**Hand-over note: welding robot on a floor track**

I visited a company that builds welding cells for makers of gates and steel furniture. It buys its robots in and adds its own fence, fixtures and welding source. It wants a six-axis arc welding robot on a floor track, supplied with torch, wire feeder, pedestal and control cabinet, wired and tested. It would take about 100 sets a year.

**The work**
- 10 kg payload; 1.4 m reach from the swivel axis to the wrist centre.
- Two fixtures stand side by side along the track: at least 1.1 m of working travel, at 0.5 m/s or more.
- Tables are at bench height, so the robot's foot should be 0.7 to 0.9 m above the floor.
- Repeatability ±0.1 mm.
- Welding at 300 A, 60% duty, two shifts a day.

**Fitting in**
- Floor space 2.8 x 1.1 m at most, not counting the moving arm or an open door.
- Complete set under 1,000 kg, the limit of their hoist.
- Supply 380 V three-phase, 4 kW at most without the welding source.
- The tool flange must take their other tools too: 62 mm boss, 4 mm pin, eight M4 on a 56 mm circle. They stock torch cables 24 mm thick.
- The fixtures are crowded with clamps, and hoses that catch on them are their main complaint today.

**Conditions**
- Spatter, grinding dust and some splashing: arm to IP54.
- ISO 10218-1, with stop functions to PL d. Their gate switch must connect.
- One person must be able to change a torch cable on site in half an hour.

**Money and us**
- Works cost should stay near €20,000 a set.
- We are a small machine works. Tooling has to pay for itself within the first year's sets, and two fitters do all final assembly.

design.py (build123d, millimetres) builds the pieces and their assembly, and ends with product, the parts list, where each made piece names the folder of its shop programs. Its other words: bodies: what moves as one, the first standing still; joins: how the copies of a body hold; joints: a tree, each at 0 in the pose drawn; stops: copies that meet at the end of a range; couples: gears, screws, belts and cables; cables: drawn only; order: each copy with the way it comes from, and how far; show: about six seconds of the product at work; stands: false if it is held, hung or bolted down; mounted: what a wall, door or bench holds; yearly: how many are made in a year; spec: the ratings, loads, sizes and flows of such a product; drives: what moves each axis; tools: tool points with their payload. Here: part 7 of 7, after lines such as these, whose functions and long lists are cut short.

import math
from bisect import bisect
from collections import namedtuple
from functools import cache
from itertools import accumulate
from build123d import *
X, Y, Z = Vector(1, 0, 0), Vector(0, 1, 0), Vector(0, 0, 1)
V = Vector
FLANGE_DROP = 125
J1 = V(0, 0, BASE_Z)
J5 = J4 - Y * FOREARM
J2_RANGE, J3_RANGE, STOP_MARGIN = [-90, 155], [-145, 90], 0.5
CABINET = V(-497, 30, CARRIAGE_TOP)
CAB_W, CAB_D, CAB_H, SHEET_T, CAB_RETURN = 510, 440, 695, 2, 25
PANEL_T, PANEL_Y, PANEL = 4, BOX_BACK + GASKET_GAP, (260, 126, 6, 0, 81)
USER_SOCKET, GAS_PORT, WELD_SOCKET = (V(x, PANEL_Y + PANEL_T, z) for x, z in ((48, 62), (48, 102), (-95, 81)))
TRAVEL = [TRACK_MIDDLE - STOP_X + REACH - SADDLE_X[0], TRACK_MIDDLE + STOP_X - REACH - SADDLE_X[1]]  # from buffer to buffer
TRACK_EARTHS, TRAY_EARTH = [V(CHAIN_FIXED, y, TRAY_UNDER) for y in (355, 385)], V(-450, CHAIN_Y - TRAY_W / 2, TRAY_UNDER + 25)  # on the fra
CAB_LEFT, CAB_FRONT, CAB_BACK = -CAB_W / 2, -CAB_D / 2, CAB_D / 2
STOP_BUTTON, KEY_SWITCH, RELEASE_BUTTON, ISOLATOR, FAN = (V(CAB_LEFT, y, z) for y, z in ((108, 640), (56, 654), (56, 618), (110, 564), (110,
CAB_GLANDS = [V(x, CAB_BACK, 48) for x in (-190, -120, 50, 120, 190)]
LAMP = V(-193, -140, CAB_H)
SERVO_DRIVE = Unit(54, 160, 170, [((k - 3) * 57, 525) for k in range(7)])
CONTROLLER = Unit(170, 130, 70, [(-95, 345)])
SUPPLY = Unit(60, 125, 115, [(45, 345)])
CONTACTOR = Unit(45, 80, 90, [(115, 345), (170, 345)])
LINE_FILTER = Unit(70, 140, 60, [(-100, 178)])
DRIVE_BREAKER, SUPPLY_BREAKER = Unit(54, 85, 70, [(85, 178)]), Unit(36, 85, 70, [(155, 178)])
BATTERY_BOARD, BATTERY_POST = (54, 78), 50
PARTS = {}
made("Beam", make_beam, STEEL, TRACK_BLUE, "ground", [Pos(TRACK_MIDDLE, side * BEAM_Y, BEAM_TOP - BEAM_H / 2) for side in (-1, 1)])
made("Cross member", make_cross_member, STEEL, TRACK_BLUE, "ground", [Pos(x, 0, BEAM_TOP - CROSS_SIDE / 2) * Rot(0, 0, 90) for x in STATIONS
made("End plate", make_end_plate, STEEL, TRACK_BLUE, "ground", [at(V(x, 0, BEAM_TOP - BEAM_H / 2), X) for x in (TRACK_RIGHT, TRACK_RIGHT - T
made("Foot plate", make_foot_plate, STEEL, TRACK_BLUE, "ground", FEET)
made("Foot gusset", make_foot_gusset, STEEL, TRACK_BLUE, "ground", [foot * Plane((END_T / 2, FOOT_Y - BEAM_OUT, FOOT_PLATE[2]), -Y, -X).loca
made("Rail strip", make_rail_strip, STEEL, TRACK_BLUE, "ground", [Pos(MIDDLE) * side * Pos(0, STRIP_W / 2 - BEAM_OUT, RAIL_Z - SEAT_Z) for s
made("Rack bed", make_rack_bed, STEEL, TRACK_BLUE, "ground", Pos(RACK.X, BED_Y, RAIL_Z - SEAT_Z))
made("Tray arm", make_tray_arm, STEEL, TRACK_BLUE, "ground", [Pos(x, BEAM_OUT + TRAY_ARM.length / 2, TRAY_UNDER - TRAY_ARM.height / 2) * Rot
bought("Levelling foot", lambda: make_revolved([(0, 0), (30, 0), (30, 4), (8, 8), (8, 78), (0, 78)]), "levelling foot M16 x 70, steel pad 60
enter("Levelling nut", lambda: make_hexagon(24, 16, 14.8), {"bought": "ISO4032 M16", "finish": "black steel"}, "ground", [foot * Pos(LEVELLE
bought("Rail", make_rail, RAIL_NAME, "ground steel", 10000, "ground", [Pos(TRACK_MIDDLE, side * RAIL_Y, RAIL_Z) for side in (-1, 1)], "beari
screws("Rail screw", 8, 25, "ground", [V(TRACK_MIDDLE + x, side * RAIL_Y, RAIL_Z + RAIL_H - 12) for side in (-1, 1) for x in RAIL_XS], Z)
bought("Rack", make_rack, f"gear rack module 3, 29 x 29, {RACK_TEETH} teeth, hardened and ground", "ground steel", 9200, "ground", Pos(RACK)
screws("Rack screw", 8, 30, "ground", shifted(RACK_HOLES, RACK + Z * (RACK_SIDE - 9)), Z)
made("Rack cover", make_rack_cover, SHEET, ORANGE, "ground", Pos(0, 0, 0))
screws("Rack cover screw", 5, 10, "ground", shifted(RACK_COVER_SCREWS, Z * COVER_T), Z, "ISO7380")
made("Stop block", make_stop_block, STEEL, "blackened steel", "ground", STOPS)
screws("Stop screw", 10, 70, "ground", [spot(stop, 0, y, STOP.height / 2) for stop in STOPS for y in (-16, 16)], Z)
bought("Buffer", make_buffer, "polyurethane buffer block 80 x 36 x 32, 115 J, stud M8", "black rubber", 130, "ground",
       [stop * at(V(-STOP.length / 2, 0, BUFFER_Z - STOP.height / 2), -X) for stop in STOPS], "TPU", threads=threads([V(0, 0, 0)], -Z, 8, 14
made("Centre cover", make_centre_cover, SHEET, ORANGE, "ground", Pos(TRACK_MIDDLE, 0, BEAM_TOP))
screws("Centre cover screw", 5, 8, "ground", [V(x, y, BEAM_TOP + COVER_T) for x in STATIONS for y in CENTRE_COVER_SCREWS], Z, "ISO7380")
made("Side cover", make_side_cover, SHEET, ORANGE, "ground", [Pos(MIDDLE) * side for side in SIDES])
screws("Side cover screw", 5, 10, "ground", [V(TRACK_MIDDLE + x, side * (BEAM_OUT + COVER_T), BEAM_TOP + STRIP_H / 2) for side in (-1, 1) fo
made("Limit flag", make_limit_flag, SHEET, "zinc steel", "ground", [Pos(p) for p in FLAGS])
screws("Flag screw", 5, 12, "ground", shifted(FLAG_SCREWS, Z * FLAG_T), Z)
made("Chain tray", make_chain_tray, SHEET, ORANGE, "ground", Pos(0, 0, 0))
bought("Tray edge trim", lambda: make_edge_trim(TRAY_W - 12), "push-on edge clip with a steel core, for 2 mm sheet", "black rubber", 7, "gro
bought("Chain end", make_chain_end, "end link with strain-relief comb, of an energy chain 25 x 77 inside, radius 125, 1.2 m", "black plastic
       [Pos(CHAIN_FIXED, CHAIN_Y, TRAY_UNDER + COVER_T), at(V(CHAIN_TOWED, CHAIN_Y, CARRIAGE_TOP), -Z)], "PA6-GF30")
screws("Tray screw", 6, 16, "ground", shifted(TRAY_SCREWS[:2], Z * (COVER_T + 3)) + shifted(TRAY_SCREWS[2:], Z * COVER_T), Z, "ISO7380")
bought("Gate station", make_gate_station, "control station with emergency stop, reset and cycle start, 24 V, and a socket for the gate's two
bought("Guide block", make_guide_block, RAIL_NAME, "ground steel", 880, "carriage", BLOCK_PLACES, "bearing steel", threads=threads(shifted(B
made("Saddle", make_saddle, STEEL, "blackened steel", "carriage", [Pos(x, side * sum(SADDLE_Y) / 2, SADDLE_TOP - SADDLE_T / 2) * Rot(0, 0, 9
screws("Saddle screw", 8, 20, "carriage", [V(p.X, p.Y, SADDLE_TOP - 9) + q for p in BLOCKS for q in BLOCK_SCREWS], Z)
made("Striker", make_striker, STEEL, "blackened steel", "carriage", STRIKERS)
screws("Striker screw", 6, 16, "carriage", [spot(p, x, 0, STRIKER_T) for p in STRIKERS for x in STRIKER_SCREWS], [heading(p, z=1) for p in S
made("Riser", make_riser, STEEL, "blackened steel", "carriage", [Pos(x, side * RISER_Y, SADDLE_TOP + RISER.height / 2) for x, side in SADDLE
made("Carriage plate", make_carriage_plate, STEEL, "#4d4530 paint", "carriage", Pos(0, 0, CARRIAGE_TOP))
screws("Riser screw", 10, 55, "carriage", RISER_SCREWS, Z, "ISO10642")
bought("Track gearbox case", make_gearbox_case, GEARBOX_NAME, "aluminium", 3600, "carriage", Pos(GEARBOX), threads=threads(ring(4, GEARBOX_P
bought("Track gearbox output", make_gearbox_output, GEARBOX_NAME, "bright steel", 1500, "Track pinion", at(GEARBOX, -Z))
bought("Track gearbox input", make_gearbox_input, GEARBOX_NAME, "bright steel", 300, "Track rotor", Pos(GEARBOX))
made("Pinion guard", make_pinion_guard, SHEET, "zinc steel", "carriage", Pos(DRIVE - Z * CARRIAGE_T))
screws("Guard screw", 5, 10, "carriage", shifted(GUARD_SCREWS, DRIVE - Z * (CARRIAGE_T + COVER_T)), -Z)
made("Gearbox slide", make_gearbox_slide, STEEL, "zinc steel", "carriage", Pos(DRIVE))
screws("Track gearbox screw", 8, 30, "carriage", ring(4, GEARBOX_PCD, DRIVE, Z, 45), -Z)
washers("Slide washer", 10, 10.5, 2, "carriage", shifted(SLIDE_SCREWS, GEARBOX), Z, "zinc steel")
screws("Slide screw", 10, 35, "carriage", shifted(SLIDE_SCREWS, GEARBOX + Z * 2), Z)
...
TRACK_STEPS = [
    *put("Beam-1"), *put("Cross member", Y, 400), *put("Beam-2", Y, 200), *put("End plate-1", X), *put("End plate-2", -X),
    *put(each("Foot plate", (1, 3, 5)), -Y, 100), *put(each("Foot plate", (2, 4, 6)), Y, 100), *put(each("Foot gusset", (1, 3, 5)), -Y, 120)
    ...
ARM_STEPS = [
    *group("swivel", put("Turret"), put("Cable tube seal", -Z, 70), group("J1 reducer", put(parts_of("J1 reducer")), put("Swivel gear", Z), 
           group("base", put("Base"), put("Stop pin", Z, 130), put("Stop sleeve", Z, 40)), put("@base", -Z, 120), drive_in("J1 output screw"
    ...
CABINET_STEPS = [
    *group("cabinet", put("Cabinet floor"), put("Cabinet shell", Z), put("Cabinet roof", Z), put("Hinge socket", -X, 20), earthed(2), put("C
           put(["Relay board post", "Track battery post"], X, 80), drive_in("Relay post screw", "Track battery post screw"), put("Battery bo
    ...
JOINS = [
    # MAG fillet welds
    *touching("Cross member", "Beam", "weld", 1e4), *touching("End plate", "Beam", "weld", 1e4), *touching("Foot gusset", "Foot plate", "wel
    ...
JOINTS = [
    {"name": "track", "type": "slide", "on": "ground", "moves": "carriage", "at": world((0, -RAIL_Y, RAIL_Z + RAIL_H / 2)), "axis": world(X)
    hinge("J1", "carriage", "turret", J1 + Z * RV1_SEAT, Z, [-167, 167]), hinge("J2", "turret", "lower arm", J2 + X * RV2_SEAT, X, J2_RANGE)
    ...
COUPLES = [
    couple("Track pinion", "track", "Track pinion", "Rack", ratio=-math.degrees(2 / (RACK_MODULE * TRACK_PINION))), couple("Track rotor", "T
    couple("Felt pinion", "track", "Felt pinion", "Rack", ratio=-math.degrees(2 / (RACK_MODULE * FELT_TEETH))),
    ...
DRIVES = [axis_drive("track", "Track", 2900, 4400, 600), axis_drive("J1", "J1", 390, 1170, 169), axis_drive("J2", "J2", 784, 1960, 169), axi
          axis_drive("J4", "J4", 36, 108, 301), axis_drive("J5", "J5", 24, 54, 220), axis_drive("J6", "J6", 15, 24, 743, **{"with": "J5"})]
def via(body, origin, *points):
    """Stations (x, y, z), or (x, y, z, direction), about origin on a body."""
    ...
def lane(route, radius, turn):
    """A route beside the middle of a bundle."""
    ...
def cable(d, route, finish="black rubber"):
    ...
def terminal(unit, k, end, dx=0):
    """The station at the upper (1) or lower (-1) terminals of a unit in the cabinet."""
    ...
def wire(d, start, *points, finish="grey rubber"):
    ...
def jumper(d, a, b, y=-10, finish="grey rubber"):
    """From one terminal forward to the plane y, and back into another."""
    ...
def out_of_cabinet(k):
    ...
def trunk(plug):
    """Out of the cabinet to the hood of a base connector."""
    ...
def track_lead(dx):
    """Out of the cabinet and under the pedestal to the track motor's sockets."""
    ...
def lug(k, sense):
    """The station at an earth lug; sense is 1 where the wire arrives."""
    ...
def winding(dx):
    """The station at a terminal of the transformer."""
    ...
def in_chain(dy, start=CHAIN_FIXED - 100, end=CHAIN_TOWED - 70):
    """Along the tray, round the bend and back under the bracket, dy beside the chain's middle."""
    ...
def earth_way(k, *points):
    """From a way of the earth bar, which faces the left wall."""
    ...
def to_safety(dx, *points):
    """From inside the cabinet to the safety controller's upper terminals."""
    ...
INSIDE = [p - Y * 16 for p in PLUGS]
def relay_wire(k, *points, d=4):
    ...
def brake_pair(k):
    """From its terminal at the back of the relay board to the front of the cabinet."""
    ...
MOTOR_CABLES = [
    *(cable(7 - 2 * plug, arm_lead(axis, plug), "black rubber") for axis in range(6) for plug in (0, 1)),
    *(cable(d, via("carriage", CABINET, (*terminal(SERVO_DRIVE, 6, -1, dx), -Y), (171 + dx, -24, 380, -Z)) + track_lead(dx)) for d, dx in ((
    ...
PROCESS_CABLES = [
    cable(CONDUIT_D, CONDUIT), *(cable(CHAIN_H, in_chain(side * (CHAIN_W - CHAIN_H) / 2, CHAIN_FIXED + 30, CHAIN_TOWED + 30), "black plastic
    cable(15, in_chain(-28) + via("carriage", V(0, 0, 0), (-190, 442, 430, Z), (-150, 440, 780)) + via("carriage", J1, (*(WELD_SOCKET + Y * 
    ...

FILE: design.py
CABINET_CABLES = [
    cable(12, in_chain(-10) + via("carriage", V(0, 0, 0), (-250, 450, 370), (-600, 390, 400)) + via("carriage", CABINET, (CAB_GLANDS[0].X, CAB_BACK + 30, 48, -Y), (CAB_GLANDS[0].X, 60, 48, -Y), (-200, -50, 140, Z), (-205, -50, 490, Z), (-228, 83, 564, Y))),
    cable(8, in_chain(5) + via("carriage", V(0, 0, 0), (-150, 475, 430, Z), (0, 410, 800)) + via("carriage", J1, (GAS_PORT.X, 300, GAS_PORT.Z, -Y), (*(GAS_PORT + Y * 16), -Y)), "blue rubber"),
    wire(9, (-226, 110, 537, -Z), (-212, 96, 440), (-205, 70, 290), (-150, 80, 250), (*terminal(LINE_FILTER, 0, 1), Y)),
    wire(9, (*terminal(LINE_FILTER, 0, -1), -Y), (-96, 70, 128), (-84, -6, 230), (-56, -66, 330), (*winding(-60), -Z)), wire(9, (*winding(60), Z), (92, -66, 330), (88, 10, 260), (*terminal(DRIVE_BREAKER, 0, 1), Y)),
    wire(9, (*terminal(DRIVE_BREAKER, 0, -1), -Y), (96, 70, 170), (110, 56, 270), (*terminal(CONTACTOR, 0, -1), Y)),
    jumper(9, terminal(CONTACTOR, 0, 1), terminal(CONTACTOR, 1, -1), 80),
    jumper(9, terminal(CONTACTOR, 1, 1), terminal(SERVO_DRIVE, 6, 1, 14)), *(jumper(7, terminal(SERVO_DRIVE, k + 1, 1, -14), terminal(SERVO_DRIVE, k, 1, -14), 8) for k in range(6)),
    *(jumper(4, terminal(SERVO_DRIVE, k, 1, 2), terminal(SERVO_DRIVE, k + 1, 1, 2), finish="green rubber") for k in range(6)),
    jumper(7, terminal(DRIVE_BREAKER, 0, 1, 16), terminal(SUPPLY_BREAKER, 0, 1), 90), wire(5, (*terminal(SUPPLY_BREAKER, 0, -1), -Y), (130, 60, 180), (60, 40, 270), (*terminal(SUPPLY, 0, -1), Y)),
    jumper(4, terminal(SUPPLY, 0, 1, -16), terminal(CONTROLLER, 0, 1, 60), 60), jumper(5, terminal(CONTROLLER, 0, 1, -60), terminal(SERVO_DRIVE, 0, 1, 14), finish="green rubber"),
    relay_wire(0, (-120, -20, 380), (*terminal(SUPPLY, 0, 1, 12), Y)), relay_wire(1, (-150, 0, 320), (*terminal(CONTROLLER, 0, -1, 30), Y)), relay_wire(2, (-40, -30, 330), (100, 20, 380), (*terminal(CONTACTOR, 0, 1, -12), Y)),
    jumper(4, terminal(CONTACTOR, 0, 1, 12), terminal(CONTACTOR, 1, 1, -12), 80),
    relay_wire(3, (-215, -20, 260), (-228, 20, 190), (-228, 70, 160, -Z)), relay_wire(4, (-190, -10, 425), (-130, 20, 410), (*terminal(CONTROLLER, 0, 1), Y), d=6), relay_wire(5, (-212, -20, 560), (-228, 10, 618), (-232, 41, 618, Y)),
    *(cable(2.5, brake_pair(k) + (lane(trunk(0), 2.6, 60 * k) if k < 6 else track_lead(0))) for k in range(7)),
    wire(4, (-232, 38, KEY_SWITCH.Z, -Y), *to_safety(-28, (-222, -10, 640), (-206, -34, 520), (-120, -10, 300))),  # the key's contacts for automatic and teach
    wire(4, (-232, STOP_BUTTON.Y, STOP_BUTTON.Z - 15, -Z), *to_safety(-20, (-224, 98, 604), (-212, 60, 594), (-190, 0, 580), (-172, -22, 480), (-110, -6, 300))),  # stop button
    wire(3, (-213, KEY_SWITCH.Y, KEY_SWITCH.Z, X), (-196, KEY_SWITCH.Y, (KEY_SWITCH.Z + RELEASE_BUTTON.Z) / 2), (-213, RELEASE_BUTTON.Y, RELEASE_BUTTON.Z, -X)),  # its third contact and the button in series, for the brakes
    wire(6, (*terminal(CONTROLLER, 0, -1, -55), -Y), *to_safety(-12, (-120, 60, 270))),  # the pendant's stop, reset and enabling switch, and the mode
    wire(4, (*terminal(SERVO_DRIVE, 0, -1), -Y), *to_safety(4, (-160, -10, 400), (-60, 0, 280))), *(jumper(4, terminal(SERVO_DRIVE, k, -1), terminal(SERVO_DRIVE, k + 1, -1), 8, "yellow rubber") for k in range(6)),  # safe torque off
    *(wire(4, (*terminal(CONTACTOR, k, -1, 12), -Y), *to_safety(16 + 10 * k, (100 + 30 * k, 40, 280))) for k in (0, 1)),  # each contactor's coil and mirror contact
    wire(3, (*(CELLS_AT - CABINET + V(8, -18, 0)), X), (-200, 40, 250), (-120, -20, 340), (120, -20, 410), (*terminal(SERVO_DRIVE, 6, -1, 20), Y), finish="red rubber"),  # the track encoder's battery
    relay_wire(6, *to_safety(-4, (-170, -16, 400), (-90, 0, 290))), relay_wire(7, (-200, -90, 580), (LAMP.X, LAMP.Y, CAB_H - 30, Z), (LAMP.X, LAMP.Y, CAB_H, Z)),
    *(cable(4, route, "green rubber") for route in (  # earth, one wire to a terminal: from the bar to track frame, carriage, mains, star point, shell, door, supply and drives; and from the frame to the chain tray
        earth_way(0, (-170, 90, 110), (-136, 50, 66)) + lane(out_of_cabinet(1)[1:], 9, 90) + via("carriage", V(0, 0, 0), (-560, 400, 384), (-240, 452, 350)) + [(body, p, -way) for body, p, way in in_chain(-18.3)[::-1]]
        + via("ground", TRACK_EARTHS[0], (-165, 48, 14, -Y), (-110, 0, 6, X)) + lug(3, 1),
        earth_way(1, (-150, 90, 116), (-20, 50, 76)) + lane(out_of_cabinet(2)[1:], 6, 270) + via("carriage", V(0, 0, 0), (-470, 325, 386), (-494, 296, 362)) + lug(0, 1),
        earth_way(2, (-168, 116, 150), (-140, 106, 126), (*terminal(LINE_FILTER, 0, -1, -20), Y)), earth_way(3, (-160, 70, 200), (-70, 0, 220), (-10, -60, 320), (*winding(0), -Z)),
        earth_way(4, (-200, 20, 150), (-226, -110, 140)) + lug(1, 1), earth_way(5, (-204, 10, 130), (-216, -130, 100), (-186, -190, 100)) + lug(2, 1),
        earth_way(6, (-150, 70, 250), (0, 40, 280), (*terminal(SUPPLY, 0, -1, -18), Y)), earth_way(7, (-196, 60, 300), (-196, -8, 400), (*terminal(SERVO_DRIVE, 0, -1, -21), Y)),
        lug(4, -1) + lug(5, 1))),
    cable(4, via("carriage", J1, (30, PANEL_Y - BATTERY_POST - 8, 81, -X), (6, 176, 86), (*(INSIDE[1] + V(6, 0, 12)), Y)), "red rubber")]  # encoder batteries

product = {
    "name": "Six-axis arc welding robot on a floor track",
    "yearly": 100,

    "pieces": {name: item.spec for name, item in PARTS.items()},
    "bodies": {body: [c for name, item in PARTS.items() for c, b in zip(copies(name), item.bodies) if b == body] for body in ["ground", *(joint["moves"] for joint in JOINTS)]},
    "joins": JOINS,
    "joints": JOINTS,
    "stops": [{"joint": "track", "at": TRAVEL[0], "between": ["Striker-1", "Buffer-1"]}, {"joint": "track", "at": TRAVEL[1], "between": ["Striker-3", "Buffer-3"]},
              *({"joint": axis, "at": end + side * STOP_MARGIN, "between": ["Lower arm-1", buffer]} for axis, ends in (("J2", J2_RANGE), ("J3", J3_RANGE)) for end, side, buffer in zip(ends, (-1, 1), copies(f"{axis} buffer")))],
    "couples": COUPLES,
    "drives": DRIVES,
    "tools": [{"on": "Tool flange-1", "at": world(J5 - Z * FLANGE_DROP), "payload_kg": 10}],
    # Rails: mains 380 V three-phase, through the energy chain, isolator, 6.1 A breaker and filter to the 4 kVA transformer. Its 220 V, earthed at the star point, goes through a 10 A breaker and two contactors in series
    #   to seven drives (12 A, 36 A peak), and through a 6 A breaker to the 24 V 10 A supply for the two controllers, drive logic, relay board (7.5 A fuse), brakes (3.2 A in all), fan, lamp and pendant, 8 A in all.
    #   3.6 V, fused, from the base's battery board to the arm's encoders, and from the cabinet's to the track's.
    # Motors: drives 1 to 6 feed J1 to J6 through the base connector, drive 7 the track. J1 and J2 (14 and 19 A peak) have its 40 A contacts and their brakes the 10 A ones; J3 to J6 (13 A at most) the 16 A ones.
    #   Each lead has thin-wall ETFE cores (1.5 mm2 for track, J1 and J2, 0.75 for J3, 0.5 for J4 and the wrist), an earth core, and a 0.25 pair for the brake, which a relay of the relay board releases
    #   on the controller's signal. Encoders: a screened lead each, through the encoder connector to the same drive. Drives: EtherCAT and 24 V from the controller, in a chain.
    #   The arm's leads are made up on the bench, with a plug at the far end and crimp contacts at the near one. Each is drawn in contacts first, and these latch into the base's inserts, from which a tool frees them.
    # Earth: the mains' earth core, the star point and every bonding wire have a way of their own on the earth bar; the track frame's lead runs in the energy chain.
    # Stop: the safety controller reads, each on two pulse-tested channels, the three emergency stops (cabinet, pendant, gate station), gate, enabling switch, collision switch and track limit switch;
    #   and two of the mode key's three contacts, of which only one may be closed: one in automatic, the other in teach. The third closes at brake release, and feeds the relay board.
    #   A stop brakes the axes for 0.4 s; then four separate outputs take away both safe-torque-off channels and drop both contactors, whose fourth poles in series feed the brakes. It restarts only on the release
    #   of a reset button, with both mirror contacts closed. Automatic: the gate is shut, and reset and start are the gate station's, outside the fence. Teach: the enabling switch stands in for the gate, at 250 mm/s,
    #   reset is the pendant's, and a tripped collision or limit switch can be backed off. Brake release: the drives stay off with their dynamic brakes on, and the panel button, while held, frees the axis picked on the pendant or the relay board.
    # Welding: 300 A at 60% duty by 70 mm2 cable through the chain to the base's socket, through J1 and the conduit (17 W a metre, 27 K warm) to the feeder's stud, and on by the torch cable. Gas through the gas port
    #   to the feeder's valve. The welding source's feed drive (24 V 5 A) runs the feeder's motor, reads its encoder and opens the valve, through chain and user socket; the motion controller only sets its values.
    #   The welding source with its work lead, the wire drum with its conduit, the gas bottle and the fence with its gate switch are the user's.
    "cables": MOTOR_CABLES + PROCESS_CABLES + CABINET_CABLES,
    "order": TRACK_STEPS + ARM_STEPS + CABINET_STEPS,
    "stands": False,
    "mounted": copies("Levelling foot"),  # these only bear on the floor, and the site's anchors pull the foot plates down on them
    "show": [{"move": {"J1": 25, "J2": 42, "J3": 8, "J4": 20, "J5": -55, "J6": 40}, "seconds": 1.5},
             {"move": {"track": -900, "J6": -40}, "seconds": 2.5, "steady": True},
             {"move": {"J1": -30, "J2": 20, "J3": -15, "J4": -60, "J5": -30, "J6": 190}, "seconds": 1.2},
             {"move": {"track": 0, "J1": 0, "J2": 0, "J3": 0, "J4": 0, "J5": 0, "J6": 0}, "seconds": 1.8}],
    "spec": {"grams": 820000, "volts": 380, "watts": 4000, "mates": [["Tool flange-1", "PCD 56"]]},
}
